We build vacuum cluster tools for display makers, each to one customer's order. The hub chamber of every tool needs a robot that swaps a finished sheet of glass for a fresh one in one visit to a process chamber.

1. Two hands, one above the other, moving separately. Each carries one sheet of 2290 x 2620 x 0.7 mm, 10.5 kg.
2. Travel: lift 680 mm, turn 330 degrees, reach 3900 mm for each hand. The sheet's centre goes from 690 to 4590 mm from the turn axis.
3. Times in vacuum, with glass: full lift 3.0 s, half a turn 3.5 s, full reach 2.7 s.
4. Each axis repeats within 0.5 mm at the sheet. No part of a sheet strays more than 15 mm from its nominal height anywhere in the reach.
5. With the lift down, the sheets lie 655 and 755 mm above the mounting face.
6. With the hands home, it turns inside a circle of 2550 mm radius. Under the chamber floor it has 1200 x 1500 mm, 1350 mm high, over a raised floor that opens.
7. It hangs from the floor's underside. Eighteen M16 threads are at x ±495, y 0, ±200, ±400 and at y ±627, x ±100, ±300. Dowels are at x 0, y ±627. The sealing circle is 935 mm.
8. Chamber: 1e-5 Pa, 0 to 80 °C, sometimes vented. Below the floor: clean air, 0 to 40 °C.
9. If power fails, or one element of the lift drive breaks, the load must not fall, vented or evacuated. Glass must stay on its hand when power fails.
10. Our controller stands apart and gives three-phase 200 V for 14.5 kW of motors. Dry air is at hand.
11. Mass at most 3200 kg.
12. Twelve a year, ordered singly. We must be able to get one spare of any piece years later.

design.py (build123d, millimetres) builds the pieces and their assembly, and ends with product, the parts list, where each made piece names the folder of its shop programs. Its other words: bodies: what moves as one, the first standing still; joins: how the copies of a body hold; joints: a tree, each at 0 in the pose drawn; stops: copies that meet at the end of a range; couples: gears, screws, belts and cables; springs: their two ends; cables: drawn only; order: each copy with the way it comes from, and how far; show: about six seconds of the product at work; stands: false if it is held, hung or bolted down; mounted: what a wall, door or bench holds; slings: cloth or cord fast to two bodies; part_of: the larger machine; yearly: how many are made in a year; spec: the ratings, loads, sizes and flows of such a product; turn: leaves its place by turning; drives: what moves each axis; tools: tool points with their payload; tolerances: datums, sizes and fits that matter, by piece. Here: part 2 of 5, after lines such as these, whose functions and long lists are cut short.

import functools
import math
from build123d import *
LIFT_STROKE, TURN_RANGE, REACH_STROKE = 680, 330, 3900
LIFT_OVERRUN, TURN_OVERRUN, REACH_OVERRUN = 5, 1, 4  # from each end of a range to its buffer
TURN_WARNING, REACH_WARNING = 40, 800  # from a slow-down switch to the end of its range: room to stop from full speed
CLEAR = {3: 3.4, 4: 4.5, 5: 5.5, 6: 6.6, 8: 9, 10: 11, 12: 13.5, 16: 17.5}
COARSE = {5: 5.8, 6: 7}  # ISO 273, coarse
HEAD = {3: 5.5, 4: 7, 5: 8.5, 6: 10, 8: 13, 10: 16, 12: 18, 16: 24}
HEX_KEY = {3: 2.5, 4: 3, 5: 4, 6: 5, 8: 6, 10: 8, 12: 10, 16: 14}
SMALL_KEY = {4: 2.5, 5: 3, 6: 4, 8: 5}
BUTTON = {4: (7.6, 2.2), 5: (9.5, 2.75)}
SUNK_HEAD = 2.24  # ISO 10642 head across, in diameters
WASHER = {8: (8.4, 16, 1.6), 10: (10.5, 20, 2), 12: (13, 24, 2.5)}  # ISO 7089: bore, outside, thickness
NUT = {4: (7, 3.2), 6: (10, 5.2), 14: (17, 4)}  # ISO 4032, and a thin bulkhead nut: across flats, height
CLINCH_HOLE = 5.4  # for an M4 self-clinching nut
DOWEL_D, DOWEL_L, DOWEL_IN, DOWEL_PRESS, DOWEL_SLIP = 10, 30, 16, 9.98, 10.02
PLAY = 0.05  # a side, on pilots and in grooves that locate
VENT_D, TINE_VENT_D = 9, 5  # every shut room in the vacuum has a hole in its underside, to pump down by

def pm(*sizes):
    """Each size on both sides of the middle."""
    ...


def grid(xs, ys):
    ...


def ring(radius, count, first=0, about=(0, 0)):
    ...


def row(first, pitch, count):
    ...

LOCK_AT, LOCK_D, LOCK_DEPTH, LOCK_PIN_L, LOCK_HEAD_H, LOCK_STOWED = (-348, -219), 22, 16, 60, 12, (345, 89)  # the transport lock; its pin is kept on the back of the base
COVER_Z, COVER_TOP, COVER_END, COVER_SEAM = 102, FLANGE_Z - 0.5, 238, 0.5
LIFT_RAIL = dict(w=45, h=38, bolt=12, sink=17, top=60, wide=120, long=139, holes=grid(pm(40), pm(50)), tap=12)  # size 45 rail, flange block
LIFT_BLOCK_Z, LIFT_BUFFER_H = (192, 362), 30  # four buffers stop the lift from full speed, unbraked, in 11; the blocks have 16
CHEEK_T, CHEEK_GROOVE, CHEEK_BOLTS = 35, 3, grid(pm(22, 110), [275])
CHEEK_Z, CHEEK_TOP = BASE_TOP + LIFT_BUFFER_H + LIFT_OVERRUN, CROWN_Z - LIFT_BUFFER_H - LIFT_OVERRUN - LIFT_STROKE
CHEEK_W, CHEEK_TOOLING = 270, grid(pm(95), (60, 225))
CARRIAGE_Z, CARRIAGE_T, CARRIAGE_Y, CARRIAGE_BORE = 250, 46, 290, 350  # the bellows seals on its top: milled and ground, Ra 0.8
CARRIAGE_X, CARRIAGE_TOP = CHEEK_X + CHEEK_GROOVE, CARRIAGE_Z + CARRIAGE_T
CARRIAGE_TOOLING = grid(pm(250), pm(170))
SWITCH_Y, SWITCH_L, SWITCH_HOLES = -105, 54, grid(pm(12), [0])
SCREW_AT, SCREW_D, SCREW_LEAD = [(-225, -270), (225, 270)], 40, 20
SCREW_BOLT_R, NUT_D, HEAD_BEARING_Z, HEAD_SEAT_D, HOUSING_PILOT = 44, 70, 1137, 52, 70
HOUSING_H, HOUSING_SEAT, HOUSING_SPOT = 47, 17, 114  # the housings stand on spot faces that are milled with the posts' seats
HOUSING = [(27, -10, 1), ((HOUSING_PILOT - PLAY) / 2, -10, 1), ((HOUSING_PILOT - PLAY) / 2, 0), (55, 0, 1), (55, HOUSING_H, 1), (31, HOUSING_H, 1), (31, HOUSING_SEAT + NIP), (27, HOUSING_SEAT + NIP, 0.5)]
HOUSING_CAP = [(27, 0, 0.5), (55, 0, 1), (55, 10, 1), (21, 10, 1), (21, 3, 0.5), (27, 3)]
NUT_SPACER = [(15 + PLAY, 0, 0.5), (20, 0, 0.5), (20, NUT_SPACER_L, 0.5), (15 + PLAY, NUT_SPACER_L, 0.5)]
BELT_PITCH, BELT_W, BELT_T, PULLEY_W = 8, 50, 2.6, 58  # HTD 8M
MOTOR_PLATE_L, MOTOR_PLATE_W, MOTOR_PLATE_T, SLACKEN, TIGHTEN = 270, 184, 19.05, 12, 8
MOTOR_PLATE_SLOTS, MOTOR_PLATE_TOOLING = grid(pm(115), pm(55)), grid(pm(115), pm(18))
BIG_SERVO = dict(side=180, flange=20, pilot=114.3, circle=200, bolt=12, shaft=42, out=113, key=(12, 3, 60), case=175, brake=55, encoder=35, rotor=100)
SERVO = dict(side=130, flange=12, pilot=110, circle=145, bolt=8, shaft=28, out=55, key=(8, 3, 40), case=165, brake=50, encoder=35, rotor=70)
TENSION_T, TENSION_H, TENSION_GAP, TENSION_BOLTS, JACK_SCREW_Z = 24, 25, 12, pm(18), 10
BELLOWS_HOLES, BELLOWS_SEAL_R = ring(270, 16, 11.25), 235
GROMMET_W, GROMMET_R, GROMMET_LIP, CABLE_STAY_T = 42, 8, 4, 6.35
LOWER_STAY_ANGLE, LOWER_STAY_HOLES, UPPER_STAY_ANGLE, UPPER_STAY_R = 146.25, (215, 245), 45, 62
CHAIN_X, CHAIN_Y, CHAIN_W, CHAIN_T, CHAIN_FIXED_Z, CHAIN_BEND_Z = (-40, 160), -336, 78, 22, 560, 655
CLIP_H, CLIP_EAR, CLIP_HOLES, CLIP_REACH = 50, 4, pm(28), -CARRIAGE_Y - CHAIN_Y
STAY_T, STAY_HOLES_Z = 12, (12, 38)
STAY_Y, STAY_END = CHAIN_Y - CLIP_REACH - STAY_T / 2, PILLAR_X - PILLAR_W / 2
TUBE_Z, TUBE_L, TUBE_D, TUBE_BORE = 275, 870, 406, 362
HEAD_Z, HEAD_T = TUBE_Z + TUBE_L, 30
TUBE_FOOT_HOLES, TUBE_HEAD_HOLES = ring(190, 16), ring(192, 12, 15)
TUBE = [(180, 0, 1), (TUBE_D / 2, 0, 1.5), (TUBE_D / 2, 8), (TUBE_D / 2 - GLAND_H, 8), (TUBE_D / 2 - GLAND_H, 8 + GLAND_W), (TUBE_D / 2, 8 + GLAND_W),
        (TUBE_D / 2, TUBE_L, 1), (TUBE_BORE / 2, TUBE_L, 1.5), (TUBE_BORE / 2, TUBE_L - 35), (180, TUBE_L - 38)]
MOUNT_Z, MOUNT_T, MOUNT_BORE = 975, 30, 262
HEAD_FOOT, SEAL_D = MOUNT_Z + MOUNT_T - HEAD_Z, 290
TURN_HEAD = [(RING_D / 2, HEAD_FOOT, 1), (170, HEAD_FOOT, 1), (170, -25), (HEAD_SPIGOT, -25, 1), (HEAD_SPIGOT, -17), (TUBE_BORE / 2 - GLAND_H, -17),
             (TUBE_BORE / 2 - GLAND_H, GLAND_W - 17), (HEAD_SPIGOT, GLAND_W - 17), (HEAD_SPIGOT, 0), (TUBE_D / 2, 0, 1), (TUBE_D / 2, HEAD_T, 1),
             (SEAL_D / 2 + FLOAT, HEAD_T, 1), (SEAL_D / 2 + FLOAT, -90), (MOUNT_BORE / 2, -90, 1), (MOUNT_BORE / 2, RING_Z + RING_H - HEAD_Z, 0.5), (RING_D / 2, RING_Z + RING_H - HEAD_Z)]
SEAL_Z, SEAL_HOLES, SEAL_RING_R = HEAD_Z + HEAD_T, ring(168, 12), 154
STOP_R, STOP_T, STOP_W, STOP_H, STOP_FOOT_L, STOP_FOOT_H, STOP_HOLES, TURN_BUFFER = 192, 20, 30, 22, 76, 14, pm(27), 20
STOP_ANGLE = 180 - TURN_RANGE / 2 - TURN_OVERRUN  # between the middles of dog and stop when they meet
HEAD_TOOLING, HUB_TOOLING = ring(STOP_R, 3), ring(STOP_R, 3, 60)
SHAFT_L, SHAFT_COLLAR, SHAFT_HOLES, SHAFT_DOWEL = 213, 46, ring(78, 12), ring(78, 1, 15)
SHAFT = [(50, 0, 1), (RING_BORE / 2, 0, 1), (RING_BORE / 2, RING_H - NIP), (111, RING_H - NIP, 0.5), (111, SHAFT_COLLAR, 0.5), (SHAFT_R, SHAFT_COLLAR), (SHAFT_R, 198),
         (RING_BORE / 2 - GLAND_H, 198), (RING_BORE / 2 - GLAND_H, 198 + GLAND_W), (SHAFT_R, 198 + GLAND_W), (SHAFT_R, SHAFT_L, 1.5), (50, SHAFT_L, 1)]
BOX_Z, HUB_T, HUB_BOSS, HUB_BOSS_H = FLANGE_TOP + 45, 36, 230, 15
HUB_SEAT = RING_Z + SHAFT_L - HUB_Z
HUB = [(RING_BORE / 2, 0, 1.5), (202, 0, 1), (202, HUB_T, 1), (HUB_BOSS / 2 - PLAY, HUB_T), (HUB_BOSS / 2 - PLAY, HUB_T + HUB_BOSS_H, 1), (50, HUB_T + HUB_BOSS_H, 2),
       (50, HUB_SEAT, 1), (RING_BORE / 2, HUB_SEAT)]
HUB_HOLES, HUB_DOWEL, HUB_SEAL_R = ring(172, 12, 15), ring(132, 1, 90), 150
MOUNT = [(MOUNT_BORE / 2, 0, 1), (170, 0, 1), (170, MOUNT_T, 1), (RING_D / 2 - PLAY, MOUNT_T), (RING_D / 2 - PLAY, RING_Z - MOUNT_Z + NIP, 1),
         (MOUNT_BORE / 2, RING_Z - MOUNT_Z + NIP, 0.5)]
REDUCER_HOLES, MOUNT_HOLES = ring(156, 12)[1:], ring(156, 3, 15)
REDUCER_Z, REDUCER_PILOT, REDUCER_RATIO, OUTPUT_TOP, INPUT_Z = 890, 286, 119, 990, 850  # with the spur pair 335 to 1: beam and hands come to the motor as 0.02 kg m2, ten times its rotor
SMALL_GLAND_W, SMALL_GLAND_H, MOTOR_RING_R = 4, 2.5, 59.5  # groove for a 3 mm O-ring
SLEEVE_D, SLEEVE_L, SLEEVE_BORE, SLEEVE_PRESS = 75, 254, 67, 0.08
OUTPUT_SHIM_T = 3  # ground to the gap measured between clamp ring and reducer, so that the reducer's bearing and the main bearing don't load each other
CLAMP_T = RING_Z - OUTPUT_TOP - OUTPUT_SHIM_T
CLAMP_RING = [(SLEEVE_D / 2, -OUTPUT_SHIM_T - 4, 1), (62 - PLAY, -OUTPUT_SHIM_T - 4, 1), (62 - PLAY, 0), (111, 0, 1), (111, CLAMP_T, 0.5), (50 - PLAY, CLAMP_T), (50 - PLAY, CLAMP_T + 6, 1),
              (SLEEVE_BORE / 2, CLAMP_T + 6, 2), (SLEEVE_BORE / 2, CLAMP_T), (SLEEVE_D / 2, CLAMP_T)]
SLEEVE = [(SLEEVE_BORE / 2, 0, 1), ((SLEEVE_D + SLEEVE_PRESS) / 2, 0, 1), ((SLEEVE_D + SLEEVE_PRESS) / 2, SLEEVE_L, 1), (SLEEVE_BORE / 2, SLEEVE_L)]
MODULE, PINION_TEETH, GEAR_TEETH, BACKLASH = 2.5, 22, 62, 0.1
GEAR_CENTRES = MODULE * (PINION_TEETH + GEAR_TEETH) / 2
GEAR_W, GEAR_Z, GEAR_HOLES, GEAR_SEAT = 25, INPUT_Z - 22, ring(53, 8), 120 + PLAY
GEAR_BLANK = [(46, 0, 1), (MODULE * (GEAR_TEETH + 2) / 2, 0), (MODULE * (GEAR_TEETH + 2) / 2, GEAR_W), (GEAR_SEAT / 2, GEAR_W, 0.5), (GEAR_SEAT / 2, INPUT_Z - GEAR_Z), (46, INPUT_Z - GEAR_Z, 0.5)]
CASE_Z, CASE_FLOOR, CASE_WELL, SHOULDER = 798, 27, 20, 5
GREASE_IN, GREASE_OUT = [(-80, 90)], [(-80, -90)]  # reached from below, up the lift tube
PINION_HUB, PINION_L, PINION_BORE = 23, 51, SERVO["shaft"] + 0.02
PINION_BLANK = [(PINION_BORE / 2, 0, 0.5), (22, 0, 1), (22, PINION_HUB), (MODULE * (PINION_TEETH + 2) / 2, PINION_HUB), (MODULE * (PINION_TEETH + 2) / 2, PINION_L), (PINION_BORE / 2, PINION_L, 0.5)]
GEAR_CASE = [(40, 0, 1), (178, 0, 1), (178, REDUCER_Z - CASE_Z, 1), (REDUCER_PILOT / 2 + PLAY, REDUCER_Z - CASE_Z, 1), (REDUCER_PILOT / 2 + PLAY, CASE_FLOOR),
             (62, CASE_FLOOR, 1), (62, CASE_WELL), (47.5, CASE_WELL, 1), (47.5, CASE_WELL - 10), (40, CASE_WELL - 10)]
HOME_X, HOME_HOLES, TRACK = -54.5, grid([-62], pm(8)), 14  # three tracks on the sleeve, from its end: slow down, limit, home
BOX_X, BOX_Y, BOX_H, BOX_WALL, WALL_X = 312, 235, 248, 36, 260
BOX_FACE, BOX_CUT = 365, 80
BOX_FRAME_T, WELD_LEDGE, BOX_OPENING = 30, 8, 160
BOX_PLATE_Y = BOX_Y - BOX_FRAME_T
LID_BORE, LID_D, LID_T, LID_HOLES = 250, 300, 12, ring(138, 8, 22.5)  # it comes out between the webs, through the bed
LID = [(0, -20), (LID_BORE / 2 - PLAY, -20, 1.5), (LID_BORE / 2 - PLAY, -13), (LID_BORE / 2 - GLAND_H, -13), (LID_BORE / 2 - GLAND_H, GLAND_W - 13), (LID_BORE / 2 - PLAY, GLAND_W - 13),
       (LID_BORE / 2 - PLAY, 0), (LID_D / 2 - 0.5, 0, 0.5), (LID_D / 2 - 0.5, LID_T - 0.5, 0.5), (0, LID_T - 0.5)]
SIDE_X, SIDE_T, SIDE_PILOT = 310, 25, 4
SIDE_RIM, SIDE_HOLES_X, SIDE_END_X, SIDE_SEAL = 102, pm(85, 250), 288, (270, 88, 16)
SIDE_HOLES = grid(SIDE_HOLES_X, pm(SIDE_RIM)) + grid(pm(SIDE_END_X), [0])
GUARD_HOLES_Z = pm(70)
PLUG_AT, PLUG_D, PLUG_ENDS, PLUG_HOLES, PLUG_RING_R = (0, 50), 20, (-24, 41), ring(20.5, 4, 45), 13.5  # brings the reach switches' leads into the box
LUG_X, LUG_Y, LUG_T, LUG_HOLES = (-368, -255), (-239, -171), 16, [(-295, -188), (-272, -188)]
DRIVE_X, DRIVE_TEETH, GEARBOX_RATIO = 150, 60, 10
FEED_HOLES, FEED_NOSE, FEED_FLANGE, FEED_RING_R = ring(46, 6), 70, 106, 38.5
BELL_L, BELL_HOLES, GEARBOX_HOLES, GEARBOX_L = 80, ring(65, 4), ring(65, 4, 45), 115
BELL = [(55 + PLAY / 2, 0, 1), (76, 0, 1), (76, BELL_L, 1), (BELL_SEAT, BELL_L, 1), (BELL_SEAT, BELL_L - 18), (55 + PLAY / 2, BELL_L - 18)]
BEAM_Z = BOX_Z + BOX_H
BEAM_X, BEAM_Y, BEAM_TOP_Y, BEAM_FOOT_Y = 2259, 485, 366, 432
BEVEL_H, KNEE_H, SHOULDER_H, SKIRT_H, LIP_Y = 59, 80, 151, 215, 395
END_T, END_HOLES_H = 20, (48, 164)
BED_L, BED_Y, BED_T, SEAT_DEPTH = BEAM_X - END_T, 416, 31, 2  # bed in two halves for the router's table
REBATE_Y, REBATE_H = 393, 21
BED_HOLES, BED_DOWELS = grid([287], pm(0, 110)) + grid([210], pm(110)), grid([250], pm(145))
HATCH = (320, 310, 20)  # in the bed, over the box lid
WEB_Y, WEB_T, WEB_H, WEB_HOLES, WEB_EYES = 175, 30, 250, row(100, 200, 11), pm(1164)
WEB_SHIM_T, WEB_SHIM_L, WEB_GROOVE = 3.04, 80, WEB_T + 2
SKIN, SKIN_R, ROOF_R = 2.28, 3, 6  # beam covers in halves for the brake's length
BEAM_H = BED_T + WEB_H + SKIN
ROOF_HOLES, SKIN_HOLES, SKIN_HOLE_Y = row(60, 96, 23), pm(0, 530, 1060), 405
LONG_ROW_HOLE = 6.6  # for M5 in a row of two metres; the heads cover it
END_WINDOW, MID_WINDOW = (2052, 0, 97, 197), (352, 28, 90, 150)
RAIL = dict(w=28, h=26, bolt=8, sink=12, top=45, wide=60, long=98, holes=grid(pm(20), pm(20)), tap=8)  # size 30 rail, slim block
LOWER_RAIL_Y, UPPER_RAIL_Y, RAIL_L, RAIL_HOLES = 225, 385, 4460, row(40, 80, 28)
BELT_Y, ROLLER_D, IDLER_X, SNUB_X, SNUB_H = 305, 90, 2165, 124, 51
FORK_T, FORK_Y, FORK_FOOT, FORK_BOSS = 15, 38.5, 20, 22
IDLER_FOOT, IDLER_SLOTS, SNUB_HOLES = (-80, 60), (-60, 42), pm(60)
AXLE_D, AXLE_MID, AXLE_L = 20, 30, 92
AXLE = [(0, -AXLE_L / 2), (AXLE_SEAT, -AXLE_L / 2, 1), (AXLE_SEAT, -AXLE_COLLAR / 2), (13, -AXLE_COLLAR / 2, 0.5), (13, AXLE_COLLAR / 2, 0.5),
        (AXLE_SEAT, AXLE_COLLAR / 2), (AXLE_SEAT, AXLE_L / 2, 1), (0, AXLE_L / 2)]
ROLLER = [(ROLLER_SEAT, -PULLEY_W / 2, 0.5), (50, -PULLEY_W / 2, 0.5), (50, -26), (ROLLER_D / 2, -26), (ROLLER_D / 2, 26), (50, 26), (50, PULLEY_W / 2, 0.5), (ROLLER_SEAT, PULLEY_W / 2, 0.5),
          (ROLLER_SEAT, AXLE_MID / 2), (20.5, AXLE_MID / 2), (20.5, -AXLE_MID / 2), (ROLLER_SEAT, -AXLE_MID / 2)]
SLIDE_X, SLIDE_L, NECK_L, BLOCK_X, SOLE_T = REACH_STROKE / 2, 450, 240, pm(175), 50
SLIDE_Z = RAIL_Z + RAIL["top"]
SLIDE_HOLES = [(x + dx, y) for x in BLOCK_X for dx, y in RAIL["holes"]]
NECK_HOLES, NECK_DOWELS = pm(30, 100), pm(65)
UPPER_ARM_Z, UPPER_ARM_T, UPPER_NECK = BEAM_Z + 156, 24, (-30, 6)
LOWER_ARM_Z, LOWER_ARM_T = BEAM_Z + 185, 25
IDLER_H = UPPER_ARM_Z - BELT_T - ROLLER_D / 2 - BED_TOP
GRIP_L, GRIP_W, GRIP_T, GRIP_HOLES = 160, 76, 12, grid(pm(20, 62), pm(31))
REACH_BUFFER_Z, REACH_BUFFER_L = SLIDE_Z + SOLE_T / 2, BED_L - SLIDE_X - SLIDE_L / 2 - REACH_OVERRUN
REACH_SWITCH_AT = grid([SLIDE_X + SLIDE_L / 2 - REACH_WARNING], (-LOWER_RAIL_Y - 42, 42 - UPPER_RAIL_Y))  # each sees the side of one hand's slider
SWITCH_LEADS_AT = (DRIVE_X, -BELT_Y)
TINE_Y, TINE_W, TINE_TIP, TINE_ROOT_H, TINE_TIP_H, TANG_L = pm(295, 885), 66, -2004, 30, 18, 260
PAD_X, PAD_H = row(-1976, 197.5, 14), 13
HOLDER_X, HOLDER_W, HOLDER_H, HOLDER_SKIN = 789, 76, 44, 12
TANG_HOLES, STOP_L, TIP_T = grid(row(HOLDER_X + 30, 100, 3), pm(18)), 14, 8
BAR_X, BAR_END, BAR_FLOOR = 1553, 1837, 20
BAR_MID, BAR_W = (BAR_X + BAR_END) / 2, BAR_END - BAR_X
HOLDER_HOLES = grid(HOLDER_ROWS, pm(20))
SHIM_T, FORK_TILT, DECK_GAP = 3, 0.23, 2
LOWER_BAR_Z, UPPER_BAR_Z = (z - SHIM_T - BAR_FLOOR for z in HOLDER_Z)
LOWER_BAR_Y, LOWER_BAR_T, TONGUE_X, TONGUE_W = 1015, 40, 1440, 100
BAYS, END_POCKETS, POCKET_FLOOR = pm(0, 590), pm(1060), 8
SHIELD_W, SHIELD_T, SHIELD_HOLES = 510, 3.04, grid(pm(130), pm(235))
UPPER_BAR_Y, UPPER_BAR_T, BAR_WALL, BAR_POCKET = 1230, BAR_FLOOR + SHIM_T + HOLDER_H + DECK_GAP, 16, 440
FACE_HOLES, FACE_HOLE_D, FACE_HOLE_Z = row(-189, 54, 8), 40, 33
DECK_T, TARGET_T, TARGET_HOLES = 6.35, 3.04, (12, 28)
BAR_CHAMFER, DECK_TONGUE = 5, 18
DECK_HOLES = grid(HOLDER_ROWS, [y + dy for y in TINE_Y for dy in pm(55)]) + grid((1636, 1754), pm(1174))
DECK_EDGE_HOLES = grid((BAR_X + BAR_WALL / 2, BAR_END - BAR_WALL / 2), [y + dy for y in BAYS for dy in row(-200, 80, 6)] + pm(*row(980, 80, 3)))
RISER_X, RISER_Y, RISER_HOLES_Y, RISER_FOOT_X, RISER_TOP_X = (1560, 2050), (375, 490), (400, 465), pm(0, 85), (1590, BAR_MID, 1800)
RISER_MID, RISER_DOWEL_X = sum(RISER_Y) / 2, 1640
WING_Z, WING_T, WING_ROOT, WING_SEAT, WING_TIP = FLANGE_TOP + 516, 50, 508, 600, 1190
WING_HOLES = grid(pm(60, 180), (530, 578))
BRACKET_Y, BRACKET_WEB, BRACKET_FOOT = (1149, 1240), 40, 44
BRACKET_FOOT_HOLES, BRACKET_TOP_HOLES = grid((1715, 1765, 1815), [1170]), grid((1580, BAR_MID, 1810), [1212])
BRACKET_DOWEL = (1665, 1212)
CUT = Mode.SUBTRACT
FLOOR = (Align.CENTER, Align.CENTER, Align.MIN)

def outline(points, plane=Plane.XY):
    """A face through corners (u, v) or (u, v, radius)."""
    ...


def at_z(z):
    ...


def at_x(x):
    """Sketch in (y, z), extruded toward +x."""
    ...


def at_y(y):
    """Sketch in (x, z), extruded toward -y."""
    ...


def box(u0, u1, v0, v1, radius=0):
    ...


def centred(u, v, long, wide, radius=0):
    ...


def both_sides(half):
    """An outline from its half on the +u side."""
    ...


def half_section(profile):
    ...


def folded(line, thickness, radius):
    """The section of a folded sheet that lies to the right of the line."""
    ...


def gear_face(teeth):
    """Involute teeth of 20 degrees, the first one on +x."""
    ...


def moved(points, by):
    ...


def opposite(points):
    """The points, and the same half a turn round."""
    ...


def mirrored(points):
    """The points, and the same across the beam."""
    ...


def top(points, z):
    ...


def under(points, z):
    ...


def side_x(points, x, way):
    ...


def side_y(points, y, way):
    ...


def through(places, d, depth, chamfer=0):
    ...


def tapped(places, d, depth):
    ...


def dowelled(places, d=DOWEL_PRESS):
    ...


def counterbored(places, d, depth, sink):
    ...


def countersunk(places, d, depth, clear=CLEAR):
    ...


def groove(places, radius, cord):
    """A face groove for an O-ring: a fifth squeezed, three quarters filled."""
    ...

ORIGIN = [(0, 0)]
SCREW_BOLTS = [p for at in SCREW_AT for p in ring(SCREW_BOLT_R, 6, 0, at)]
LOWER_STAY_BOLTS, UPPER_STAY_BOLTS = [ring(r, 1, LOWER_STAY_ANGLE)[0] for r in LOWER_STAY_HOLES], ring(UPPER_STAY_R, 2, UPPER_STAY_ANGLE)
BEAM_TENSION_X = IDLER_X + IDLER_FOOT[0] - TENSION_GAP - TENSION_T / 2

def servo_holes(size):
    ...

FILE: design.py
# ================================================================ lift
def make_screw_housing():
    with BuildPart() as part:
        revolve(half_section(HOUSING), Axis.Z)
        through(top(ring(SCREW_BOLT_R, 6), HOUSING_H), CLEAR[8], HOUSING_H)
    return part.part


def make_housing_cap():
    with BuildPart() as part:
        revolve(half_section(HOUSING_CAP), Axis.Z)
        through(top(ring(SCREW_BOLT_R, 6), 10), CLEAR[8], 10)
    return part.part


def make_nut_spacer():
    with BuildPart() as part:
        revolve(half_section(NUT_SPACER), Axis.Z)
    return part.part


def make_motor_plate():
    with BuildPart() as part:
        extrude(outline(centred(0, 0, MOTOR_PLATE_L, MOTOR_PLATE_W, 6)), MOTOR_PLATE_T)
        through(top(ORIGIN, MOTOR_PLATE_T), BIG_SERVO["pilot"] + 2 * PLAY, MOTOR_PLATE_T, 1)
        through(top(servo_holes(BIG_SERVO), MOTOR_PLATE_T), 12, MOTOR_PLATE_T)
        through(top(MOTOR_PLATE_TOOLING, MOTOR_PLATE_T), 9, MOTOR_PLATE_T)
        with BuildSketch():
            with Locations(*moved(MOTOR_PLATE_SLOTS, (0, (TIGHTEN - SLACKEN) / 2))):
                SlotCenterToCenter(SLACKEN + TIGHTEN, CLEAR[10], rotation=90)
        extrude(amount=MOTOR_PLATE_T, mode=CUT)
    return part.part


def make_tension_block():
    with BuildPart() as part:
        extrude(outline(centred(0, 0, TENSION_T, 2 * FORK_Y + FORK_T + 4, 2)), TENSION_H)
        counterbored(top(grid([0], TENSION_BOLTS), TENSION_H), 8, TENSION_H, 9)
        through(side_x(grid(pm(FORK_Y), [JACK_SCREW_Z]), TENSION_T / 2, 1), 8, TENSION_T)
    return part.part


def make_carriage_plate():
    x, y, ear = CARRIAGE_X, CARRIAGE_Y, SCREW_AT[1][1] + 70
    half = [(x, -170, 20), (x, ear, 68), (140, ear, 20), (90, y, 20), (-170, y, 20)]
    with BuildPart() as part:
        extrude(outline([(k * u, k * v, r) for k in (1, -1) for u, v, r in half]), CARRIAGE_T)
        through(top(ORIGIN, CARRIAGE_T), TUBE_D + 2 * PLAY, CARRIAGE_TOP - TUBE_Z, 1.5)
        through(top(ORIGIN, CARRIAGE_T), CARRIAGE_BORE, CARRIAGE_T)
        through(top(SCREW_AT, CARRIAGE_T), NUT_D + 1, CARRIAGE_T, 1)
        through(top(TUBE_FOOT_HOLES, CARRIAGE_T), CLEAR[10], CARRIAGE_T)
        through(top(CARRIAGE_TOOLING, CARRIAGE_T), 9, CARRIAGE_T)
        tapped(top(BELLOWS_HOLES, CARRIAGE_T), 8, 16)
        tapped(top(SCREW_BOLTS, CARRIAGE_T), 8, 20)
        tapped(under(LOWER_STAY_BOLTS, 0), 6, 13)
        tapped([m for k in (1, -1) for m in side_x(moved(CHEEK_BOLTS, (0, -CARRIAGE_Z)), k * x, k)], 16, 28)
        tapped(side_y(grid([CHAIN_X[0] + dx for dx in CLIP_HOLES], [CLIP_H / 2]), -y, -1), 6, 14)
    return part.part


LIFT_BLOCK_HOLES = [(y, z + dz) for z in LIFT_BLOCK_Z for dz, y in LIFT_RAIL["holes"]]


def make_carriage_cheek():
    with BuildPart() as part:
        extrude(outline(box(-CHEEK_W / 2, CHEEK_W / 2, 0, CHEEK_TOP - CHEEK_Z, 4), at_x(0)), CHEEK_T)
        extrude(outline(box(-CHEEK_W, CHEEK_W, CARRIAGE_Z - CHEEK_Z - PLAY, CARRIAGE_TOP - CHEEK_Z + PLAY), at_x(0)), CHEEK_GROOVE, mode=CUT)
        counterbored(side_x(moved(LIFT_BLOCK_HOLES, (0, -CHEEK_Z)), 0, -1), 12, CHEEK_T, 13)
        counterbored(side_x(moved(CHEEK_BOLTS, (0, -CHEEK_Z)), CHEEK_T, 1), 16, CHEEK_T, 17)
        through(side_x(CHEEK_TOOLING, 0, -1), 9, CHEEK_T)
    return part.part


def make_chain_stay():
    """A flat bar from the pillar to the fixed end of the cable chain."""
    with BuildPart() as part:
        extrude(outline(box(CHAIN_X[1] - 38, STAY_END, 0, CLIP_H, 2), at_y(STAY_T / 2)), STAY_T)
        through(side_y(grid([CHAIN_X[1] + dx for dx in CLIP_HOLES], [CLIP_H / 2]), STAY_T / 2, 1), 6, STAY_T)
        tapped(side_x(grid([0], STAY_HOLES_Z), STAY_END, 1), 6, 13)
    return part.part


def grommet_face(over=0, z=0, turn=0):
    return outline(centred(0, 0, GROMMET_W + 2 * over, GROMMET_W + 2 * over, GROMMET_R + over), at_z(z).rotated((0, 0, turn)))


def make_lower_cable_stay():
    """Holds the reach motors' cables on the axis, a metre under the upper stay; they twist between the two."""
    end = LOWER_STAY_HOLES[1] + 15
    with BuildPart() as part:
        extrude(outline([(-38, -38, 30), (38, -38, 30), (120, -24, 30), (end, -24, 6), (end, 24, 6), (120, 24, 30), (38, 38, 30), (-38, 38, 30)]), CABLE_STAY_T)
        extrude(grommet_face(turn=-LOWER_STAY_ANGLE), CABLE_STAY_T, mode=CUT)
        through(top(grid(LOWER_STAY_HOLES, [0]), CABLE_STAY_T), CLEAR[6], CABLE_STAY_T)
    return part.part


def make_upper_cable_stay():
    end = UPPER_STAY_R + 11
    with BuildPart() as part:
        extrude(outline([(k * u, k * v, r) for k in (1, -1) for u, v, r in ((end, -8, 4), (end, 8, 4), (0, 37, 30))]), CABLE_STAY_T)
        extrude(grommet_face(turn=-UPPER_STAY_ANGLE), CABLE_STAY_T, mode=CUT)
        through(top(grid(pm(UPPER_STAY_R), [0]), CABLE_STAY_T), CLEAR[6], CABLE_STAY_T)
    return part.part


# ================================================================ turn
def make_lift_tube():
    with BuildPart() as part:
        revolve(half_section(TUBE), Axis.Z)
        tapped(under(TUBE_FOOT_HOLES, 0) + top(TUBE_HEAD_HOLES, TUBE_L), 10, 23)
    return part.part


def stop_pocket(z):
    """Takes the foot of the stop or the dog; it lies on +x and is open to the rim."""
    return outline(box(STOP_R - STOP_T / 2 - PLAY, STOP_R + STOP_T, -STOP_FOOT_L / 2 - PLAY, STOP_FOOT_L / 2 + PLAY, 5.5), at_z(z))


def stop_foot():
    inner, outer = STOP_R - STOP_T / 2, STOP_R + STOP_T / 2
    return outline([(inner, -STOP_FOOT_L / 2, 6), (outer, -STOP_FOOT_L / 2, 1), (outer, STOP_FOOT_L / 2, 1), (inner, STOP_FOOT_L / 2, 6)])


STOP_FOOT_HOLES = grid([STOP_R], STOP_HOLES)


def make_turn_head():
    with BuildPart() as part:
        revolve(half_section(TURN_HEAD), Axis.Z)
        extrude(stop_pocket(HEAD_T - STOP_FOOT_H).rotate(Axis.Z, 180), STOP_FOOT_H, mode=CUT)
        through(top(grid([-STOP_R], STOP_HOLES), HEAD_T), 8, HEAD_T)
        counterbored(top(TUBE_HEAD_HOLES, HEAD_T), 10, HEAD_T, 11)  # the dog passes over them
        through(top(HEAD_TOOLING, HEAD_T), 9, HEAD_T)
        tapped(top(SEAL_HOLES, HEAD_T), 8, 17)
        tapped(under(REDUCER_HOLES, HEAD_FOOT), 12, 36)
        tapped(under(MOUNT_HOLES, HEAD_FOOT), 6, 13)
    return part.part


def make_turn_shaft():
    with BuildPart() as part:
        revolve(half_section(SHAFT), Axis.Z)
        tapped(top(SHAFT_HOLES, SHAFT_L) + under(SHAFT_HOLES, 0), 12, 26)
        dowelled(top(SHAFT_DOWEL, SHAFT_L))
    return part.part


def make_hub():
    with BuildPart() as part:
        revolve(half_section(HUB), Axis.Z)
        through(under(SHAFT_HOLES, HUB_SEAT), CLEAR[12], HUB_T)
        through(under(SHAFT_DOWEL, HUB_SEAT), DOWEL_SLIP, HUB_T)
        counterbored(under(HUB_HOLES, 0), 12, HUB_T, 13)
        dowelled(top(HUB_DOWEL, HUB_T))
        extrude(stop_pocket(0), STOP_FOOT_H, mode=CUT)
        through(under(STOP_FOOT_HOLES, 0), 8, HUB_T)
        through(under(HUB_TOOLING, 0), 9, HUB_T)
        tapped(top(UPPER_STAY_BOLTS, HUB_T + HUB_BOSS_H), 6, 13)
    return part.part


def make_turn_stop():
    """A post with a buffer on each side."""
    with BuildPart() as part:
        extrude(stop_foot(), STOP_FOOT_H)
        extrude(outline(centred(STOP_R, 0, STOP_T, STOP_W), at_z(STOP_FOOT_H)), STOP_H)
        counterbored(top(STOP_FOOT_HOLES, STOP_FOOT_H), 8, STOP_FOOT_H, 9)
        through(side_y([(STOP_R, STOP_FOOT_H + STOP_H - TURN_BUFFER / 2)], STOP_W / 2, 1), 6, STOP_W)
    return part.part


def make_turn_dog():
    """Its flanks are slanted so that each meets its buffer flat."""
    angle = math.radians(STOP_ANGLE)
    flank = [(r, r * math.tan(angle) - (STOP_W / 2 + TURN_BUFFER) / math.cos(angle)) for r in (STOP_R - STOP_T / 2, STOP_R + STOP_T / 2)]
    with BuildPart() as part:
        extrude(stop_foot(), STOP_FOOT_H)
        extrude(outline(flank + [(r, -half) for r, half in flank[::-1]], at_z(STOP_FOOT_H)), STOP_H)
        counterbored(top(STOP_FOOT_HOLES, STOP_FOOT_H), 8, STOP_FOOT_H, 9)
    return part.part


def make_reducer_mount():
    with BuildPart() as part:
        revolve(half_section(MOUNT), Axis.Z)
        through(under(REDUCER_HOLES, 0), CLEAR[12], MOUNT_T)
        countersunk(under(MOUNT_HOLES, 0), 6, MOUNT_T)
    return part.part


def make_clamp_ring():
    with BuildPart() as part:
        revolve(half_section(CLAMP_RING), Axis.Z)
        through(under(SHAFT_HOLES, 0), CLEAR[12], CLAMP_T)
    return part.part


def make_output_shim():
    with BuildPart() as part:
        Cylinder(111, OUTPUT_SHIM_T, align=FLOOR)
        through(top(ORIGIN, OUTPUT_SHIM_T), 125, OUTPUT_SHIM_T)
        through(top(SHAFT_HOLES, OUTPUT_SHIM_T), CLEAR[12], OUTPUT_SHIM_T)
    return part.part


def make_cable_sleeve():
    """Its end is the turn's switch cam. A track's switch drops out in its notch, as it would with a broken lead."""
    slow = SLEEVE_D / 2 * math.cos(math.radians(180 - TURN_RANGE / 2 + TURN_WARNING))
    limit = SLEEVE_D / 2 * math.sin(math.radians(STOP_ANGLE + TURN_OVERRUN / 2))
    with BuildPart() as part:
        revolve(half_section(SLEEVE), Axis.Z)
        extrude(outline(box(slow, SLEEVE_D, -SLEEVE_D, SLEEVE_D)), TRACK, mode=CUT)
        extrude(outline(box(0, SLEEVE_D, -limit, limit)), 2 * TRACK, mode=CUT)
        through(side_x([(0, 2.5 * TRACK)], -SLEEVE_D / 2 - 1, -1), 9, 8)  # the home mark
    return part.part


def make_centre_gear():
    with BuildPart() as part:
        extrude(gear_face(GEAR_TEETH), GEAR_W)
        revolve(half_section([(r + (r > 75), z, *c) for r, z, *c in GEAR_BLANK]), Axis.Z, mode=Mode.INTERSECT)
        through(under(GEAR_HOLES, 0), CLEAR[6], GEAR_W)
    return part.part


KEYWAY = (SERVO["key"][0], SERVO["shaft"] / 2 + SERVO["key"][1] + 0.3)


def make_turn_pinion():
    with BuildPart() as part:
        extrude(gear_face(PINION_TEETH), PINION_L)
        revolve(half_section([(r + (r > 25), z, *c) for r, z, *c in PINION_BLANK]), Axis.Z, mode=Mode.INTERSECT)
        extrude(outline(box(0, KEYWAY[1], -KEYWAY[0] / 2, KEYWAY[0] / 2)), PINION_L, mode=CUT)
    return part.part


def make_gear_case():
    motor = [(GEAR_CENTRES, 0)]
    with BuildPart() as part:
        revolve(half_section(GEAR_CASE), Axis.Z)
        through(under(motor, 0), SERVO["pilot"] + 2 * PLAY, 4, 0.5)
        through(under(motor, 0), 63, CASE_FLOOR)
        through(under(REDUCER_HOLES, 0), CLEAR[12], REDUCER_Z - CASE_Z)
        groove(under(motor, 0), MOTOR_RING_R, 3)
        tapped(under(moved(servo_holes(SERVO), motor[0]), 0), 8, 16)
        through(under(GREASE_IN, 0), 6, CASE_FLOOR)
        through(under(GREASE_OUT, 0), 10, CASE_FLOOR)
        tapped(under(HOME_HOLES, 0), 4, 10)
    return part.part


# ================================================================ drive box
def make_box_floor():
    with BuildPart() as part:
        extrude(outline(centred(0, 0, 2 * BOX_X, 2 * BOX_PLATE_Y)), BOX_WALL)
        through(under(ORIGIN, 0), HUB_BOSS, BOX_WALL, 1)
        groove(under(ORIGIN, 0), HUB_SEAL_R, 5)
        tapped(under(HUB_HOLES, 0), 12, 24)
        through(under(HUB_DOWEL, 0), DOWEL_SLIP, BOX_WALL)
        tapped(under(LUG_HOLES, 0), 8, 17)
    return part.part


def make_box_roof():
    with BuildPart() as part:
        extrude(outline(centred(0, 0, 2 * BOX_X, 2 * BOX_PLATE_Y)), BOX_WALL)
        through(top(ORIGIN, BOX_WALL), LID_D, LID_T)
        through(top(ORIGIN, BOX_WALL - LID_T), LID_BORE, BOX_WALL, 1.5)
        tapped(top(LID_HOLES, BOX_WALL - LID_T), 6, 13)
        tapped(top(opposite(BED_HOLES), BOX_WALL), 12, 22)
        dowelled(top(opposite(BED_DOWELS), BOX_WALL))
    return part.part


def make_box_wall():
    with BuildPart() as part:
        Box(BOX_WALL, 2 * BOX_PLATE_Y, BOX_H - 2 * BOX_WALL, align=(Align.MIN, Align.CENTER, Align.CENTER))
    return part.part


def make_box_frame():
    with BuildPart() as part:
        extrude(outline(centred(0, 0, 2 * (WALL_X + BOX_WALL + WELD_LEDGE), BOX_H - 2 * WELD_LEDGE)), BOX_FRAME_T)
        extrude(outline(centred(0, 0, 2 * WALL_X, BOX_OPENING, 10)), BOX_FRAME_T, mode=CUT)
        tapped(top(SIDE_HOLES, BOX_FRAME_T), 8, 18)
    return part.part


def make_side_plate():
    """Carries one reach drive. z = 0 is its air side, and +z points out into the vacuum."""
    thick, drive = SIDE_PILOT + SIDE_T, (-DRIVE_X, 0)
    x, y, radius = SIDE_SEAL
    with BuildPart() as part:
        extrude(outline(centred(0, 0, 2 * SIDE_X, BOX_H - 1), at_z(SIDE_PILOT)), SIDE_T)
        extrude(outline(centred(0, 0, 2 * WALL_X - 0.6, BOX_OPENING - 0.6, 10)), SIDE_PILOT)
        outer, inner = (outline(centred(0, 0, 2 * (x + s), 2 * (y + s), radius + s), at_z(SIDE_PILOT)) for s in (3.4, -3.4))
        extrude(outer - inner, 3.9, mode=CUT)
        through(under([drive], 0), FEED_NOSE, thick, 0.5)
        through(top(SIDE_HOLES, thick), CLEAR[8], SIDE_T)
        tapped(under(moved(FEED_HOLES, drive), 0), 6, 14)
        tapped(under(moved(BELL_HOLES, drive), 0), 8, 18)
        through(under([PLUG_AT], 0), PLUG_D + 0.5, thick)
        tapped(under(moved(PLUG_HOLES, PLUG_AT), 0), 4, 10)
        tapped([m for k in (1, -1) for m in side_x(grid(GUARD_HOLES_Z, [SIDE_PILOT + SIDE_T / 2]), k * SIDE_X, k)], 5, 12)
    return part.part


def make_box_lid():
    with BuildPart() as part:
        revolve(half_section(LID), Axis.Z)
        countersunk(top(LID_HOLES, LID_T - 0.5), 6, LID_T - 0.5)
    return part.part


def make_bell():
    with BuildPart() as part:
        revolve(half_section(BELL), Axis.Z)
        counterbored(under(BELL_HOLES, 0), 8, BELL_L, 15)
        tapped(under(GEARBOX_HOLES, 0), 8, 21)
    return part.part


def make_pulley_guard():
    face, corner = BOX_FACE - SKIN, BOX_FACE - BOX_CUT - 1
    line = both_sides([(SIDE_X, BOX_Y + 1), (SIDE_X, corner), (SIDE_X - face + corner, face)])
    with BuildPart() as part:
        extrude(outline(folded(line, SKIN, SKIN_R)), BOX_H - 1)
        through([m for k in (1, -1) for m in side_x(grid([BOX_Y + SIDE_T / 2], [BOX_H / 2 + z for z in GUARD_HOLES_Z]), k * SIDE_X, -k)], CLEAR[5], SKIN)
    return part.part


def make_lock_lug():
    with BuildPart() as part:
        extrude(outline(box(*LUG_X, *LUG_Y, 20)), LUG_T)  # round the pin, so that it swings inside the pulley guards' circle
        through(top(LUG_HOLES, LUG_T), CLEAR[8], LUG_T)
        through(top([LOCK_AT], LUG_T), LOCK_D, LUG_T)  # for the transport lock's pin
    return part.part


# ================================================================ beam
RAILS_Y = pm(LOWER_RAIL_Y, UPPER_RAIL_Y)
IDLER_BOLTS = grid([IDLER_X + x for x in IDLER_SLOTS], [y + dy for y in pm(BELT_Y) for dy in pm(FORK_Y)])
SNUB_BOLTS = grid([DRIVE_X + x for x in SNUB_HOLES], [BELT_Y + dy for dy in pm(FORK_Y)])
TENSION_AT = moved(grid([0], TENSION_BOLTS), (BEAM_TENSION_X, BELT_Y))
REACH_SWITCH_BOLTS = [p for at in REACH_SWITCH_AT for p in moved(SWITCH_HOLES, at)]
SKIN_BOLTS = grid([BED_L / 2 + x for x in SKIN_HOLES], pm(SKIN_HOLE_Y))


def make_bed():
    with BuildPart() as part:
        extrude(outline(box(0, BED_L, -BED_Y, BED_Y)), BED_T)
        extrude([outline(centred(y, BED_T, RAIL["w"] + 2 * PLAY, 2 * SEAT_DEPTH), at_x(0)) for y in RAILS_Y], BED_L, mode=CUT)
        extrude([outline(centred(y, BED_T, WEB_GROOVE, 2 * WEB_SHIM_T), at_x(0)) for y in pm(WEB_Y)], BED_L, mode=CUT)
        extrude([outline(box(0, BED_L, *sorted((k * REBATE_Y, k * BED_Y)))) for k in (1, -1)], REBATE_H, mode=CUT)
        extrude(outline(centred(DRIVE_X, BELT_Y, 184, PULLEY_W, 10)), BED_T, mode=CUT)
        extrude([outline(centred(x, 0, 400, 250, 30)) for x in row(650, 520, 3)], BED_T, mode=CUT)  # lightens the bed and lets it pump down
        extrude(outline(centred(0, 0, *HATCH)), BED_T, mode=CUT)
        through(top([SWITCH_LEADS_AT], BED_T), 14, BED_T, 1)
        tapped(top(REACH_SWITCH_BOLTS, BED_T), 5, 12)
        through(top(grid(RAIL_HOLES, RAILS_Y) + IDLER_BOLTS + SNUB_BOLTS + TENSION_AT, BED_T), 8, BED_T)
        counterbored(under(grid(WEB_HOLES, pm(WEB_Y)), 0), 12, BED_T, 13)
        through(top(BED_HOLES, BED_T), CLEAR[12], BED_T)
        through(top(BED_DOWELS, BED_T), DOWEL_SLIP, BED_T)
        through(top(SKIN_BOLTS, BED_T), 5, BED_T - REBATE_H)
    return part.part

def make_web():
    with BuildPart() as part:
        Box(2 * BED_L, WEB_T, WEB_H, align=FLOOR)
        tapped(under(grid(pm(*WEB_HOLES), [0]), 0), 12, 25)
        tapped(top(grid(pm(*ROOF_HOLES), [0]), WEB_H), 5, 12)
        tapped(top(grid(WEB_EYES, [0]), WEB_H), 12, 25)  # for eye bolts, to lift the beam
        tapped([m for k in (1, -1) for m in side_x(grid([0], [h - BED_T for h in END_HOLES_H]), k * BED_L, k)], 10, 24)
    return part.part


def make_web_shim():
    with BuildPart() as part:
        extrude(outline(centred(0, 0, WEB_SHIM_L, WEB_T, 3)), WEB_SHIM_T)
        through(top(ORIGIN, WEB_SHIM_T), CLEAR[12], WEB_SHIM_T)
    return part.part


def make_end_plate():
    half = [(BEAM_FOOT_Y, -SKIN, 5), (BEAM_Y, BEVEL_H, 5), (BEAM_Y, SHOULDER_H, 5), (BEAM_TOP_Y, SHOULDER_H, 7), (BEAM_TOP_Y, BEAM_H, 8)]
    with BuildPart() as part:
        extrude(outline(both_sides(half), at_x(0)), END_T)
        counterbored(side_x(grid(pm(WEB_Y), END_HOLES_H), END_T, 1), 10, END_T, 11)
        tapped(side_x(grid(RAILS_Y, [REACH_BUFFER_Z - BEAM_Z]), 0, -1), 8, 12)
    return part.part


def make_rear_roof():
    y, h = BEAM_TOP_Y - SKIN, SKIRT_H - BED_T - WEB_H
    with BuildPart() as part:
        extrude(outline(folded(both_sides([(y, h), (y, 0)]), SKIN, ROOF_R), at_x(COVER_SEAM)), BED_L - 2 * COVER_SEAM)
        extrude([outline(centred(*window, 5)) for window in (END_WINDOW, MID_WINDOW)], SKIN, mode=CUT)
        through(top(grid(ROOF_HOLES, pm(WEB_Y)), SKIN), LONG_ROW_HOLE, SKIN)
    return part.part


def make_front_roof():
    with BuildPart() as part:
        add(mirror(make_rear_roof(), Plane.YZ, mode=Mode.PRIVATE))
    return part.part


def make_side_skin():
    y, h, long = BEAM_Y - SKIN, SHOULDER_H - SKIN, BED_L - 2 * COVER_SEAM
    line = [(REBATE_Y + 2, REBATE_H), (BED_Y + 2, REBATE_H), (y, KNEE_H), (y, h), (LIP_Y, h)]
    with BuildPart() as part:
        extrude(outline(folded(line, SKIN, SKIN_R), at_x(-long / 2)), long)
        through(top(grid(SKIN_HOLES, [SKIN_HOLE_Y]), REBATE_H), LONG_ROW_HOLE, SKIN)
    return part.part


def make_roller():
    with BuildPart() as part:
        revolve(half_section(ROLLER), Axis.Z)
    return part.part


def make_axle():
    with BuildPart() as part:
        revolve(half_section(AXLE), Axis.Z)
    return part.part


def make_idler_cheek():
    crown = IDLER_H + FORK_BOSS
    with BuildPart() as part:
        extrude(outline([(IDLER_FOOT[0], 0), (IDLER_FOOT[1], 0), (IDLER_FOOT[1], FORK_FOOT, 2), (FORK_BOSS, FORK_FOOT, 7), (FORK_BOSS, crown, 10), (-FORK_BOSS, crown, 10),
                         (-40, FORK_FOOT, 7), (IDLER_FOOT[0], FORK_FOOT, 2)], at_y(FORK_T / 2)), FORK_T)
        through(side_y([(0, IDLER_H)], FORK_T / 2, 1), AXLE_D + 0.02, FORK_T)
        through(top(ORIGIN, crown), 6, FORK_BOSS)
        with BuildSketch():
            with Locations(*grid(IDLER_SLOTS, [0])):
                SlotCenterToCenter(8, CLEAR[8])
        extrude(amount=FORK_FOOT, mode=CUT)
    return part.part


def make_snub_cheek():
    crown, end = SNUB_H + FORK_BOSS, SNUB_X + FORK_BOSS
    with BuildPart() as part:
        extrude(outline(both_sides([(end, 0), (end, crown, 10), (SNUB_X - FORK_BOSS, crown, 10), (80, FORK_FOOT, 7)]), at_y(FORK_T / 2)), FORK_T)
        through(side_y(grid(pm(SNUB_X), [SNUB_H]), FORK_T / 2, 1), AXLE_D + 0.02, FORK_T)
        through(top(grid(pm(SNUB_X), [0]), crown), 6, FORK_BOSS)
        through(under(grid(SNUB_HOLES, [0]), 0), CLEAR[8], FORK_FOOT)
    return part.part


# ================================================================ carriages
UPPER_NECK_Y = sum(UPPER_NECK) / 2


def slider(height, neck):
    """A sole on two runner blocks, and a neck from y = neck[0] to neck[1] that carries the arm."""
    wide, middle = RAIL["wide"], sum(neck) / 2
    with BuildPart() as part:
        extrude(outline(both_sides([(SLIDE_L / 2, 0), (SLIDE_L / 2, SOLE_T), (NECK_L / 2, SOLE_T, 10), (NECK_L / 2, height)]), at_y(wide / 2)), wide)
        if neck[1] < wide / 2:
            extrude(outline(box(-SLIDE_L, SLIDE_L, SOLE_T + 12, height), at_y(wide / 2)), wide / 2 - neck[1], mode=CUT)
        counterbored(top(SLIDE_HOLES, SOLE_T), 8, SOLE_T, 11)
        tapped(top(grid(NECK_HOLES, [middle]), height), 10, 25)
        dowelled(top(grid(NECK_DOWELS, [middle]), height))
    return part.part


def make_lower_slider():
    return slider(LOWER_ARM_Z - SLIDE_Z, pm(RAIL["wide"] / 2))


def make_upper_slider():
    return slider(UPPER_ARM_Z - SLIDE_Z, UPPER_NECK)


def make_lower_arm():
    with BuildPart() as part:
        extrude(outline(box(-NECK_L / 2, NECK_L / 2, LOWER_RAIL_Y - 29, RISER_Y[1], 4)), LOWER_ARM_T)
        counterbored(top(grid(NECK_HOLES, [LOWER_RAIL_Y]), LOWER_ARM_T), 10, LOWER_ARM_T, 11)
        through(top(grid(NECK_DOWELS, [LOWER_RAIL_Y]), LOWER_ARM_T), DOWEL_SLIP, LOWER_ARM_T)
        counterbored(top(moved(GRIP_HOLES, (0, BELT_Y)), LOWER_ARM_T), 6, LOWER_ARM_T, 8)
        through(top(grid(RISER_FOOT_X, RISER_HOLES_Y), LOWER_ARM_T), 10, LOWER_ARM_T)
    return part.part


def upper_arm(driven):
    inner, neck = UPPER_RAIL_Y + UPPER_NECK[0], UPPER_RAIL_Y + UPPER_NECK_Y
    tongue = [(GRIP_L / 2, BELT_Y - GRIP_W / 2 - 2, 4), (GRIP_L / 2, inner, 10)] if driven else []
    with BuildPart() as part:
        extrude(outline(both_sides(tongue + [(NECK_L / 2, inner, 4), (SLIDE_L / 2, WING_ROOT, 10), (SLIDE_L / 2, WING_SEAT, 4)])), UPPER_ARM_T)
        counterbored(top(grid(NECK_HOLES, [neck]), UPPER_ARM_T), 10, UPPER_ARM_T, 11)
        through(top(grid(NECK_DOWELS, [neck]), UPPER_ARM_T), DOWEL_SLIP, UPPER_ARM_T)
        through(top(WING_HOLES, UPPER_ARM_T), 10, UPPER_ARM_T)
        if driven:
            counterbored(top(moved(GRIP_HOLES, (0, BELT_Y)), UPPER_ARM_T), 6, UPPER_ARM_T, 7)
    return part.part


def make_driven_arm():
    return upper_arm(True)


def make_idle_arm():
    return upper_arm(False)


def make_belt_hanger():
    with BuildPart() as part:
        extrude(outline(centred(0, 0, GRIP_L, GRIP_W + 4, 4)), LOWER_ARM_Z - UPPER_ARM_Z)
        through(under(GRIP_HOLES, 0), CLEAR[6], LOWER_ARM_Z - UPPER_ARM_Z)
    return part.part


def make_belt_grip():
    """Its grooves take the belt's teeth."""
    with BuildPart() as part:
        extrude(outline(centred(0, 0, GRIP_L, GRIP_W + 4, 4)), GRIP_T)
        extrude([outline(centred(x, 0, 5.8, BELT_W + 2, 2.85), at_z(GRIP_T - 3.6)) for x in row(-9 * BELT_PITCH, BELT_PITCH, 19)], 3.6, mode=CUT)
        through(top(GRIP_HOLES, GRIP_T), 6, GRIP_T)
    return part.part


# ================================================================ hands
LOWER_RISER_Z = LOWER_ARM_Z + LOWER_ARM_T
RISER_FOOT_HOLES = grid([SLIDE_X + x for x in RISER_FOOT_X], RISER_HOLES_Y)
RISER_TOP_HOLES = grid(RISER_TOP_X, RISER_HOLES_Y)
HOLDER_BOLTS = [(x, y + dy) for y in TINE_Y for x, dy in HOLDER_HOLES]
SHIELD_BOLTS = [p for y in BAYS for p in moved(SHIELD_HOLES, (BAR_MID, y))]


def make_lower_riser():
    high, across = LOWER_BAR_Z - LOWER_RISER_Z, (0, -RISER_MID)
    with BuildPart() as part:
        extrude(outline(box(*RISER_X, RISER_Y[0] - RISER_MID, RISER_Y[1] - RISER_MID)), high)
        counterbored(top(moved(RISER_FOOT_HOLES, across), high), 10, high, 17)
        tapped(top(moved(RISER_TOP_HOLES, across), high), 10, 26)
        dowelled(top([(RISER_DOWEL_X, 0)], high))
    return part.part


def make_upper_riser():
    high = WING_Z - UPPER_ARM_Z - UPPER_ARM_T
    with BuildPart() as part:
        extrude(outline(box(-SLIDE_L / 2, SLIDE_L / 2, WING_ROOT, WING_SEAT, 4)), high)
        through(top(WING_HOLES, high), CLEAR[10], high)
    return part.part


def make_wing():
    front, rear = SLIDE_X - SLIDE_L / 2, SLIDE_X + SLIDE_L / 2
    with BuildPart() as part:
        extrude(outline([(front, WING_ROOT, 4), (rear, WING_ROOT, 4), (rear, 610, 20), (2040, 940, 20), (BAR_END, WING_TIP, 10), (1690, WING_TIP, 10)]), WING_T)
        through(top(moved(WING_HOLES, (SLIDE_X, 0)), WING_T), CLEAR[10], WING_T)
        through(top(BRACKET_FOOT_HOLES, WING_T), 10, WING_T)
    return part.part


def make_right_bracket():
    (inner, outer), high = BRACKET_Y, UPPER_BAR_Z - WING_Z - WING_T
    web = outer - BRACKET_WEB
    with BuildPart() as part:
        extrude(outline([(inner, 0), (outer, 0), (outer, high - 5), (outer - 5, high), (web, high), (web, BRACKET_FOOT), (inner, BRACKET_FOOT)], at_x(BAR_X)), BAR_W)
        extrude(outline(centred(BAR_MID, 78, 240, 60, 7), at_y(outer)), 2, mode=CUT)
        extrude([outline(centred(BAR_MID + x, 78, 80, 36, 7), at_y(outer)) for x in pm(55)], 8, mode=CUT)
        through(top(BRACKET_FOOT_HOLES, BRACKET_FOOT), CLEAR[10], BRACKET_FOOT)
        tapped(top(BRACKET_TOP_HOLES, high), 10, 27)
        dowelled(top([BRACKET_DOWEL], high))
    return part.part


def make_left_bracket():
    with BuildPart() as part:
        add(mirror(make_right_bracket(), Plane.XZ, mode=Mode.PRIVATE))
    return part.part


def holder_seats():
    """The grooves of a crossbar."""
    return [outline(box(TONGUE_X - 20, BAR_END, y - HOLDER_W / 2 - PLAY, y + HOLDER_W / 2 + PLAY), at_z(BAR_FLOOR)) for y in TINE_Y]


def make_lower_crossbar():
    half = TONGUE_W / 2
    tongues = [p for y in TINE_Y[::-1] for p in ((BAR_X, y + half, 10), (TONGUE_X, y + half, 5), (TONGUE_X, y - half, 5), (BAR_X, y - half, 10))]
    with BuildPart() as part:
        extrude(outline([(BAR_END, -LOWER_BAR_Y, 4), (BAR_END, LOWER_BAR_Y, 4), (BAR_X, LOWER_BAR_Y, 4), *tongues, (BAR_X, -LOWER_BAR_Y, 4)]), BAR_FLOOR)
        extrude(outline(box(BAR_X, BAR_END, -LOWER_BAR_Y, LOWER_BAR_Y, 4), at_z(BAR_FLOOR)), LOWER_BAR_T - BAR_FLOOR)
        extrude(holder_seats(), UPPER_BAR_T, mode=CUT)
        extrude(outline(centred(BAR_MID, 0, BAR_W - 48, 460, 12), at_z(POCKET_FLOOR)), LOWER_BAR_T, mode=CUT)
        through(top([(BAR_MID, 0)], POCKET_FLOOR), VENT_D, POCKET_FLOOR)
        through(top(HOLDER_BOLTS, BAR_FLOOR), 10, BAR_FLOOR)
        counterbored(top(mirrored(RISER_TOP_HOLES), LOWER_BAR_T), 10, LOWER_BAR_T, 11)
        through(top(mirrored([(RISER_DOWEL_X, RISER_MID)]), LOWER_BAR_T), DOWEL_SLIP, LOWER_BAR_T)
        tapped(top(SHIELD_BOLTS, LOWER_BAR_T), 5, 12)
        tapped(side_x(grid([0], TARGET_HOLES), BAR_X, -1), 4, 10)
    return part.part


def make_upper_crossbar():
    with BuildPart() as part:
        extrude(outline(both_sides([(UPPER_BAR_Y, 0), (UPPER_BAR_Y, UPPER_BAR_T - BAR_CHAMFER), (UPPER_BAR_Y - BAR_CHAMFER, UPPER_BAR_T)]), at_x(BAR_X)), BAR_W)
        extrude(holder_seats(), UPPER_BAR_T, mode=CUT)
        pockets = [centred(BAR_MID, y, BAR_W - 2 * BAR_WALL, BAR_POCKET, 10) for y in BAYS] + [centred(BAR_MID, y, BAR_W - 2 * BAR_WALL, 190, 10) for y in END_POCKETS]
        extrude([outline(pocket, at_z(POCKET_FLOOR)) for pocket in pockets], UPPER_BAR_T, mode=CUT)
        through(top(grid([BAR_MID], END_POCKETS), POCKET_FLOOR), VENT_D, POCKET_FLOOR)
        through(side_x(grid([y + dy for y in BAYS for dy in FACE_HOLES], [FACE_HOLE_Z]), BAR_X, -1), FACE_HOLE_D, BAR_WALL)
        through(top(HOLDER_BOLTS, BAR_FLOOR), 10, BAR_FLOOR)
        counterbored(top(mirrored(BRACKET_TOP_HOLES), UPPER_BAR_T), 10, UPPER_BAR_T, 14)
        dowelled(under(mirrored([BRACKET_DOWEL]), 0), DOWEL_SLIP)
        tapped(top(DECK_HOLES, UPPER_BAR_T), 6, 13)
        tapped(top(DECK_EDGE_HOLES, UPPER_BAR_T), 5, 11)
    return part.part


def make_deck():
    """Its countersunk screws can't float, so it is clamped on its crossbar and both are drilled in one jig."""
    end, tip, half = UPPER_BAR_Y - BAR_CHAMFER, BAR_X - DECK_TONGUE, HOLDER_W / 2
    tongues = [p for y in TINE_Y[::-1] for p in ((BAR_X, y + half + DECK_TONGUE), (tip, y + half), (tip, y - half), (BAR_X, y - half - DECK_TONGUE))]
    with BuildPart() as part:
        extrude(outline([(BAR_END, -end, 3), (BAR_END, end, 3), (BAR_X, end, 3), *tongues, (BAR_X, -end, 3)]), DECK_T)
        countersunk(top(DECK_HOLES, DECK_T), 6, DECK_T, COARSE)
        countersunk(top(DECK_EDGE_HOLES, DECK_T), 5, DECK_T, COARSE)
        through(top(HOLDER_BOLTS + mirrored(BRACKET_TOP_HOLES), DECK_T), 11, DECK_T)  # for a key to the screws beneath
    return part.part


def make_shield():
    with BuildPart() as part:
        extrude(outline(centred(0, 0, BAR_W, SHIELD_W, 3)), SHIELD_T)
        through(top(SHIELD_HOLES, SHIELD_T), CLEAR[5], SHIELD_T)
    return part.part


def make_sensor_target():
    with BuildPart() as part:
        extrude(outline(box(-11, 11, 4, 44, 2), at_x(-TARGET_T)), TARGET_T)
        through(side_x(grid([0], TARGET_HOLES), 0, 1), CLEAR[4], TARGET_T)
    return part.part


def shim_top(x):
    return SHIM_T + (BAR_X - x) * math.tan(math.radians(FORK_TILT))


def taper_shim(front):
    with BuildPart() as part:
        extrude(outline([(front, 0), (BAR_END, 0), (BAR_END, shim_top(BAR_END)), (front, shim_top(front))], at_y(HOLDER_W / 2)), HOLDER_W)
        through(under(HOLDER_HOLES, 0), CLEAR[10], 2 * SHIM_T)
    return part.part


def make_lower_shim():
    return taper_shim(TONGUE_X)


def make_upper_shim():
    return taper_shim(BAR_X)


def make_tine_holder():
    """Solid behind the tine's tang."""
    slot = TINE_W / 2 + PLAY
    with BuildPart() as part:
        extrude(outline(box(HOLDER_X, BAR_END, -HOLDER_W / 2, HOLDER_W / 2)), HOLDER_H)
        extrude(outline(box(HOLDER_X - 20, HOLDER_X + TANG_L + 12, -slot, slot, 10)), HOLDER_H - HOLDER_SKIN, mode=CUT)
        countersunk(top(TANG_HOLES, HOLDER_H), 8, HOLDER_SKIN)
        counterbored(top(HOLDER_HOLES, HOLDER_H), 10, HOLDER_H, 11)
    return part.part


TIP_HOLES, STOP_BOLTS = grid(pm(20), [-9]), grid([HOLDER_X - STOP_L / 2], pm(20))


def make_tip_stop():
    with BuildPart() as part:
        extrude(outline(box(-TINE_W / 2, TINE_W / 2, -TINE_TIP_H + 1, PAD_H + 1, 2), at_x(-TIP_T)), TIP_T)
        countersunk(side_x(TIP_HOLES, -TIP_T, -1), 4, TIP_T)
    return part.part


def make_rear_stop():
    with BuildPart() as part:
        extrude(outline(centred(0, 0, STOP_L, TINE_W, 1)), PAD_H + 2)
        counterbored(top(grid([0], pm(20)), PAD_H + 2), 4, PAD_H + 2, 6)
    return part.part


# ================================================================ bought parts
@functools.cache
def turned(*profile):
    with BuildPart() as part:
        revolve(half_section(list(profile)), Axis.Z)
    return part.part


def tube(inner, outer, z0, z1):
    return turned((inner, z0), (outer, z0), (outer, z1), (inner, z1))


@functools.cache
def screw(standard, d, length):
    r, tip = d / 2, min(0.12 * d, 0.6)
    if standard == "ISO4762":
        head, face, key, deep = [(r, 0), (HEAD[d] / 2, 0), (HEAD[d] / 2, d, 0.08 * d)], d, HEX_KEY[d], 0.55 * d
    elif standard == "ISO7380":
        across, face = BUTTON[d]
        head, key, deep = [(r, 0), (across / 2, 0), (across / 2, 0.15 * face), (0.4 * across, 0.65 * face), (0.22 * across, face)], SMALL_KEY[d], 0.6 * face
    elif standard == "ISO10642":
        head, face, key, deep = [(r, r - SUNK_HEAD * r), (SUNK_HEAD * r, 0)], 0, SMALL_KEY[d], 0.4 * d
    else:
        head, face, key, deep = [(r, 0)], 0, d / 2, 0.45 * d
    with BuildPart() as part:
        revolve(half_section([(0, -length), (r, -length, tip), *head, (0, face)]), Axis.Z)
        extrude(outline(ring(key / math.sqrt(3), 6), at_z(face - deep)), deep, mode=CUT)
    return part.part


def washer(d):
    bore_d, outside, thick = WASHER[d]
    return tube(bore_d / 2, outside / 2, 0, thick)


@functools.cache
def nut(d):
    flats, high = NUT[d]
    with BuildPart() as part:
        extrude(outline(ring(flats / math.sqrt(3), 6)), high)
        revolve(half_section([(d / 2, 0), (0.6 * flats, 0, 0.1 * flats), (0.6 * flats, high, 0.1 * flats), (d / 2, high)]), Axis.Z, mode=Mode.INTERSECT)
    return part.part


def clinch_nut():
    return turned((2, -0.9), (CLINCH_HOLE / 2, -0.9), (CLINCH_HOLE / 2, 0), (3.95, 0), (3.95, 2), (2, 2))
